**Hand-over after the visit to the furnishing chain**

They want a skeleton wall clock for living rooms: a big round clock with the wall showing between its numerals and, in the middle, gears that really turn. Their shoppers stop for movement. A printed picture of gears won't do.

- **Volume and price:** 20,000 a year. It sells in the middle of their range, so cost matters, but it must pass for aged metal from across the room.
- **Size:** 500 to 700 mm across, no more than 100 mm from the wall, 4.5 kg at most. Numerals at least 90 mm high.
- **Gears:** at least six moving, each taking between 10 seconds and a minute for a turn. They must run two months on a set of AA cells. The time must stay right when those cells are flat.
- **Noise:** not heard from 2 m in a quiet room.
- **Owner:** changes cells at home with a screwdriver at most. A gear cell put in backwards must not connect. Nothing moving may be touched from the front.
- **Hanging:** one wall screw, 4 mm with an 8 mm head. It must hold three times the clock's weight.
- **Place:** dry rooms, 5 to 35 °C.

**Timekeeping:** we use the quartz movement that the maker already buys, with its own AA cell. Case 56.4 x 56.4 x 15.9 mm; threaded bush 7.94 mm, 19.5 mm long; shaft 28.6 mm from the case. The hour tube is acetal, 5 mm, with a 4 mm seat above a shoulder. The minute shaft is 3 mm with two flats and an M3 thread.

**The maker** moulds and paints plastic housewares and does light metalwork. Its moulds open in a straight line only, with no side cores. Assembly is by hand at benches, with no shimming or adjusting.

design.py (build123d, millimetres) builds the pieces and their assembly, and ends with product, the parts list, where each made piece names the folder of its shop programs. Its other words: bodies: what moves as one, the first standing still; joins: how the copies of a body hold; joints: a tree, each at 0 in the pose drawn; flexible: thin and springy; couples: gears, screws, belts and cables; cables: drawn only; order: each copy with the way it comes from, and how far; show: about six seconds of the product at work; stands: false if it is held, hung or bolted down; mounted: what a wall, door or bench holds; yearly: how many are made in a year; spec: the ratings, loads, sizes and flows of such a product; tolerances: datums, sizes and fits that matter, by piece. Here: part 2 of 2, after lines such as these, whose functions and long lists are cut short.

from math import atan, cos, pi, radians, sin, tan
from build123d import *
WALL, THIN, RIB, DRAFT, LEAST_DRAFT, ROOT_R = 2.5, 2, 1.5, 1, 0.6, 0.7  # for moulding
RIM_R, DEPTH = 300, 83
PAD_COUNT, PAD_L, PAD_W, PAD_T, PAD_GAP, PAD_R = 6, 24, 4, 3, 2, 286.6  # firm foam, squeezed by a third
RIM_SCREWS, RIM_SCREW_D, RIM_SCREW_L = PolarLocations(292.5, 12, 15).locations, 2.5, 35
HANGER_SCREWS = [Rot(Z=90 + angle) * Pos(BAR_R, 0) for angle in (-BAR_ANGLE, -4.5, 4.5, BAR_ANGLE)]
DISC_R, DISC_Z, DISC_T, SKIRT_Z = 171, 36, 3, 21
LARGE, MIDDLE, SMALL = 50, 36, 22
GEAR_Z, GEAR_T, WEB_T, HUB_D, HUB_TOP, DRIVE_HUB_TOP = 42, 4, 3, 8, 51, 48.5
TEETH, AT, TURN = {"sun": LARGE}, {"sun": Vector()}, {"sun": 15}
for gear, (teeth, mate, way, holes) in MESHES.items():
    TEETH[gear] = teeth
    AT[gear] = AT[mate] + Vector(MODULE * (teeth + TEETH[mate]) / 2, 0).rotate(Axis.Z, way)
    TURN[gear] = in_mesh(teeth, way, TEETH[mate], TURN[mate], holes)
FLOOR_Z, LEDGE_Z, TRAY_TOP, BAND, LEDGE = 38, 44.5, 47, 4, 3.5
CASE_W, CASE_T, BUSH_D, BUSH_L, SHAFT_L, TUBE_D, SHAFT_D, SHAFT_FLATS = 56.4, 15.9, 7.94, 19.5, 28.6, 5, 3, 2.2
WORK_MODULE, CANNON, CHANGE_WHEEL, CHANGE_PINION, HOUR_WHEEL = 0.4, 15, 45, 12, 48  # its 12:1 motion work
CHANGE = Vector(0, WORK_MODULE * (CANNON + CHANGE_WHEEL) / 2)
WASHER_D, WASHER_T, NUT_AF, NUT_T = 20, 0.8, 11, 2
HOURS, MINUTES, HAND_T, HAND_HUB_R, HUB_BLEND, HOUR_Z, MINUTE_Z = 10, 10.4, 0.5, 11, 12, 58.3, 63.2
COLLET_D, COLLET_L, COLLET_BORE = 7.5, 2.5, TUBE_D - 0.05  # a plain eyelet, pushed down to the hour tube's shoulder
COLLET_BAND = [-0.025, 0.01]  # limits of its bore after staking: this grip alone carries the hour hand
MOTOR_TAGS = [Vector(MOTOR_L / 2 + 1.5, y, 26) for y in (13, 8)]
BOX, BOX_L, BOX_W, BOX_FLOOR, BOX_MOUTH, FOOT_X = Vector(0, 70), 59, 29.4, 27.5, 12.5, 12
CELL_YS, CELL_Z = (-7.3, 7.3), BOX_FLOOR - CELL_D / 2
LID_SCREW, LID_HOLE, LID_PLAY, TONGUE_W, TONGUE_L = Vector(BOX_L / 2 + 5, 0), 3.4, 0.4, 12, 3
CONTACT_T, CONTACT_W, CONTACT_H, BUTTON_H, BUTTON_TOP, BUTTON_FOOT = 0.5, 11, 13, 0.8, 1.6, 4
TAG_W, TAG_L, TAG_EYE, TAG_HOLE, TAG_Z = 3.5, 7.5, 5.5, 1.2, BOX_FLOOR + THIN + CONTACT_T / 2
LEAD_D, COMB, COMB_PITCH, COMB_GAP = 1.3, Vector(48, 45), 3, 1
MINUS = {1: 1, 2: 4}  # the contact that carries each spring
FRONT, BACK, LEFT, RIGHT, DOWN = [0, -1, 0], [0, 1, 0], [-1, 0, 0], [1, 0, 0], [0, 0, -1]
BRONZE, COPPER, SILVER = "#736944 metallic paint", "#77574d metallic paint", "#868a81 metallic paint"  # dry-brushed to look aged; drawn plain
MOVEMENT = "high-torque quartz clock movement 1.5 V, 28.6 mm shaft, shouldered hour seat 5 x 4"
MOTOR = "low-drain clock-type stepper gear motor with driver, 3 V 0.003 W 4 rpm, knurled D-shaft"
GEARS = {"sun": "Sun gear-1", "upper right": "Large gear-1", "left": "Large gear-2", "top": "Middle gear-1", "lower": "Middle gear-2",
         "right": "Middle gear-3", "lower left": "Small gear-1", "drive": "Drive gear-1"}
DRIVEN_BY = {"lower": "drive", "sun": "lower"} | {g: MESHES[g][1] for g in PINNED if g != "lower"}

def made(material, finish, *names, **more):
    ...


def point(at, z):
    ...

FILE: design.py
def thread(male, d, pitch, z0, z1):
    return [{"male": male, "d": d, "pitch": pitch, "from": [0, 0, z0], "to": [0, 0, z1]}]


def step(name, way, travel, count=1):
    return {"put": [name] if name[0] == "@" else [f"{name}-{k + 1}" for k in range(count)], "from": way, "travel": travel}


def eye(end, y):
    """The solder eye of a contact's tag."""
    return BOX + (end * ((BOX_L - CONTACT_T) / 2 + TAG_EYE), y, TAG_Z)

def cable(colour, *route):
    return {"d": LEAD_D, "finish": f"{colour} plastic", "through": [["frame", point(at, 0), way] for at, way in route]}


def lead(colour, y, tag, side):
    """From a contact's tag through the comb to the motor, with slack to lift the rear plate."""
    slot = COMB + (side * COMB_PITCH / 2, 0, SKIRT_Z + THIN + LEAD_D)
    return cable(colour, (eye(1, y), RIGHT), (slot + (0, 3), DOWN), (slot - (0, 3), DOWN), (slot + (62, -55, 3), DOWN), (AT["drive"] + tag + (1, 0), LEFT))


product = {
    "name": "Skeleton wall clock with moving gears",
    "yearly": 20000,
    "pieces": {
        **made("ABS", BRONZE, "Rim", "Dial"),
        **made("ABS", "#55503a paint", "Spacer ring"),
        **made("ABS", COPPER, "Gear surround"),
        **made("ABS", SILVER, "Sun gear", "Centre wheel", "Large gear", "Middle gear", "Small gear", "Drive gear"),
        **made("ABS", "black plastic", "Rear plate", "Battery lid"),
        **made("aluminium 5052-H32", "black paint", "Hour hand", "Minute hand"),
        **made("brass C260", "nickel", "Cell contact", set=True),
        **made("spring steel", "nickel", "Cell spring"),
        **made("brass C260", "brass", "Gear pin"),
        **made("brass C360", "brass", "Centre sleeve"),
        **made("steel DC01", "blackened steel", "Hanger", "Balance weight"),
        **made("foam", "black foam", "Glass pad"),  # closed-cell EVA
        **made("brass C260", "brass", "Hour collet", set=True),
        "Glass": {"bought": "float glass disc 578 x 3, edge ground", "material": "glass", "finish": "clear", "grams": 1970},
        "Movement": {"bought": MOVEMENT, "material": "ABS", "finish": "black plastic", "grams": 35, "threads": thread(True, BUSH_D, 0.794, 0, BUSH_L)},
        "Movement contact": {"bought": MOVEMENT, "material": "spring steel", "finish": "nickel", "grams": 0.2, "flexible": True},
        "Change wheel": {"bought": MOVEMENT, "material": "acetal (POM)", "finish": "white plastic", "grams": 0.5},
        "Hour tube": {"bought": MOVEMENT, "material": "acetal (POM)", "finish": "black plastic", "grams": 1},
        "Minute shaft": {"bought": MOVEMENT, "material": "brass", "finish": "brass", "grams": 2,
                         "threads": thread(True, SHAFT_D, 0.5, MINUTE_Z - FLOOR_Z, SHAFT_L)},
        "Washer": {"bought": "brass dial washer 8.1 x 20 x 0.8", "material": "brass", "finish": "brass", "grams": 2},
        "Bush nut": {"bought": "brass movement nut 5/16-32", "material": "brass", "finish": "brass", "grams": 1,
                     "threads": thread(False, BUSH_D, 0.794, 0, NUT_T)},
        "Cap nut": {"bought": "brass clock-hand cap nut M3", "material": "brass", "finish": "brass", "grams": 1,
                    "threads": thread(False, SHAFT_D, 0.5, 0, 3.8)},
        "Gear motor": {"bought": MOTOR, "material": "ABS", "finish": "black plastic", "grams": 40},
        "Motor shaft": {"bought": MOTOR, "material": "steel", "finish": "steel", "grams": 1},
        "Cell": {"bought": "CELL AA"},
        "Lid insert": {"bought": "INSERT M3x4"},
        "Lid screw": {"bought": "ISO7045 M3x6"},
        "Dial screw": {"bought": f"TAPPING {RIM_SCREW_D}x{RIM_SCREW_L}"},
        **{f"{use} screw": {"bought": "TAPPING 2.9x9.5"} for use in ("Surround", "Motor", "Plate", "Hanger")}},
    "bodies": {"frame": [], **{g: [copy] for g, copy in GEARS.items()},
               "sun": ["Sun gear-1", "Centre wheel-1"], "drive": ["Drive gear-1", "Motor shaft-1"], "change": ["Change wheel-1"],
               "minute": ["Minute shaft-1", "Minute hand-1", "Balance weight-1", "Cap nut-1"], "hour": ["Hour tube-1", "Hour collet-1", "Hour hand-1"]},
    "joins": [*[[f"Gear pin-{k}", "Gear surround-1", "press"] for k in range(1, 7)], ["Drive gear-1", "Motor shaft-1", "press"],
              *[[f"Glass pad-{k + 1}", "Spacer ring-1", "glue"] for k in range(PAD_COUNT)],  # by their self-adhesive backs
              ["Centre wheel-1", "Sun gear-1", "glue"],  # solvent cement on the shoulder; the spigot's flats carry the torque
              ["Balance weight-1", "Minute hand-1", "glue"],
              ["Lid insert-1", "Rear plate-1", "press"],  # its knurl is melted in
              *[[f"Cell spring-{i}", f"Cell contact-{k}", "solder"] for i, k in MINUS.items()],  # the end coil, round the button
              ["Hour collet-1", "Hour hand-1", "stake"], ["Hour collet-1", "Hour tube-1", "press"], ["Cell-3", "Movement-1", "snap"]],

    "joints": [{"name": body, "type": "hinge", "on": "frame", "moves": body, "at": point(at, GEAR_Z + GEAR_T / 2), "axis": BACK}
               for body, at in (AT | {"minute": (0, 0), "change": CHANGE, "hour": (0, 0)}).items()],
    "couples": [*[{"follows": g, "drive": by, "ratio": -TEETH[by] / TEETH[g], "between": [GEARS[g], GEARS[by]]} for g, by in DRIVEN_BY.items()],
                {"follows": "change", "drive": "minute", "ratio": -CANNON / CHANGE_WHEEL, "between": ["Change wheel-1", "Minute shaft-1"]},
                {"follows": "hour", "drive": "change", "ratio": -CHANGE_PINION / HOUR_WHEEL, "between": ["Hour tube-1", "Change wheel-1"]}],
    "cables": [lead("red", CELL_YS[0], MOTOR_TAGS[0], -1), lead("black", CELL_YS[1], MOTOR_TAGS[1], 1),
               cable("black", (eye(-1, CELL_YS[0]), LEFT), (eye(-1, CELL_YS[1]), RIGHT))],  # links the cells in series
    "order": [
        {"group": "hour hand", "steps": [{"put": ["Hour collet-1"]}, step("Hour hand", BACK, 10)]},
        {"group": "minute hand", "steps": [{"put": ["Minute hand-1"]}, step("Balance weight", BACK, 10)]},
        *[{"group": f"minus {i}", "steps": [{"put": [f"Cell contact-{MINUS[i]}"]}, {"put": [f"Cell spring-{i}"], "from": way, "travel": 10}]}
          for i, way in ((1, RIGHT), (2, LEFT))],
        {"group": "back", "steps": [{"put": ["Rear plate-1"]}, step("Lid insert", BACK, 10), step("@minus 1", BACK, 35), step("@minus 2", BACK, 35),
                                    {"put": ["Cell contact-2", "Cell contact-3"], "from": BACK, "travel": 35}]},
        {"group": "spacer", "steps": [{"put": ["Spacer ring-1"]}, step("Glass pad", FRONT, 10, PAD_COUNT)]},
        {"group": "works", "steps": [
            {"put": ["Gear surround-1"]},
            {"put": ["Gear motor-1", "Motor shaft-1"], "from": BACK, "travel": 30}, step("Motor screw", BACK, 30, 2),
            {"put": ["Movement-1", "Movement contact-1", "Movement contact-2", "Change wheel-1", "Hour tube-1", "Minute shaft-1"],
             "from": BACK, "travel": 60},
            step("Centre sleeve", FRONT, 30), *[{"put": [copy], "from": FRONT, "travel": 30} for copy in GEARS.values()],
            step("Gear pin", FRONT, 30, 6), step("Centre wheel", FRONT, 30), step("Washer", FRONT, 20), step("Bush nut", FRONT, 20),
            step("Dial", BACK, 40), step("Surround screw", BACK, 30, 4), step("@back", BACK, 30), step("Plate screw", BACK, 30, 4),
            step("@hour hand", FRONT, 20), step("@minute hand", FRONT, 20), step("Cap nut", FRONT, 20)]},
        {"put": ["Rim-1"]}, step("Glass", BACK, 90), step("@spacer", BACK, 90), step("@works", BACK, 90), step("Dial screw", BACK, 90, len(RIM_SCREWS)),
        step("Hanger", BACK, 20), step("Hanger screw", BACK, 20, len(HANGER_SCREWS)),
        *[{"put": [f"Cell-{k}"], "from": BACK, "travel": 40} for k in (1, 2, 3)],
        {"put": ["Battery lid-1"], "path": [[TONGUE_L + 1, 0, 0], [0, 20, 0]]}, step("Lid screw", BACK, 20)],
    "show": [{"move": {"drive": 144, "minute": 360}, "seconds": 6, "steady": True}],
    "stands": False,
    "mounted": ["Hanger-1"],
    "tolerances": {"Hour collet": {"features": [{"at": [COLLET_BORE / 2, 0, -COLLET_L / 2], "size": COLLET_BAND}]}},
    "spec": {"size": [2 * RIM_R, DEPTH, 2 * RIM_R], "grams": 3900, "volts": 3, "watts": 0.003, "run_hours": 2200,  # of the gears; the movement has its own cell
             "work": [{"drive": "drive", "by": "motor", "out": "sun", "travel": 360 * SMALL / LARGE, "newtons": 0.8, "rated": 1}],
             "loads": [{"on": "Rim-1", "newtons": 160, "way": DOWN},  # four times its weight
                       {"on": "Rear plate-1", "newtons": 50, "way": FRONT, "at": point(BOX, BOX_FLOOR)}]},  # a thumb pushes a cell in
}
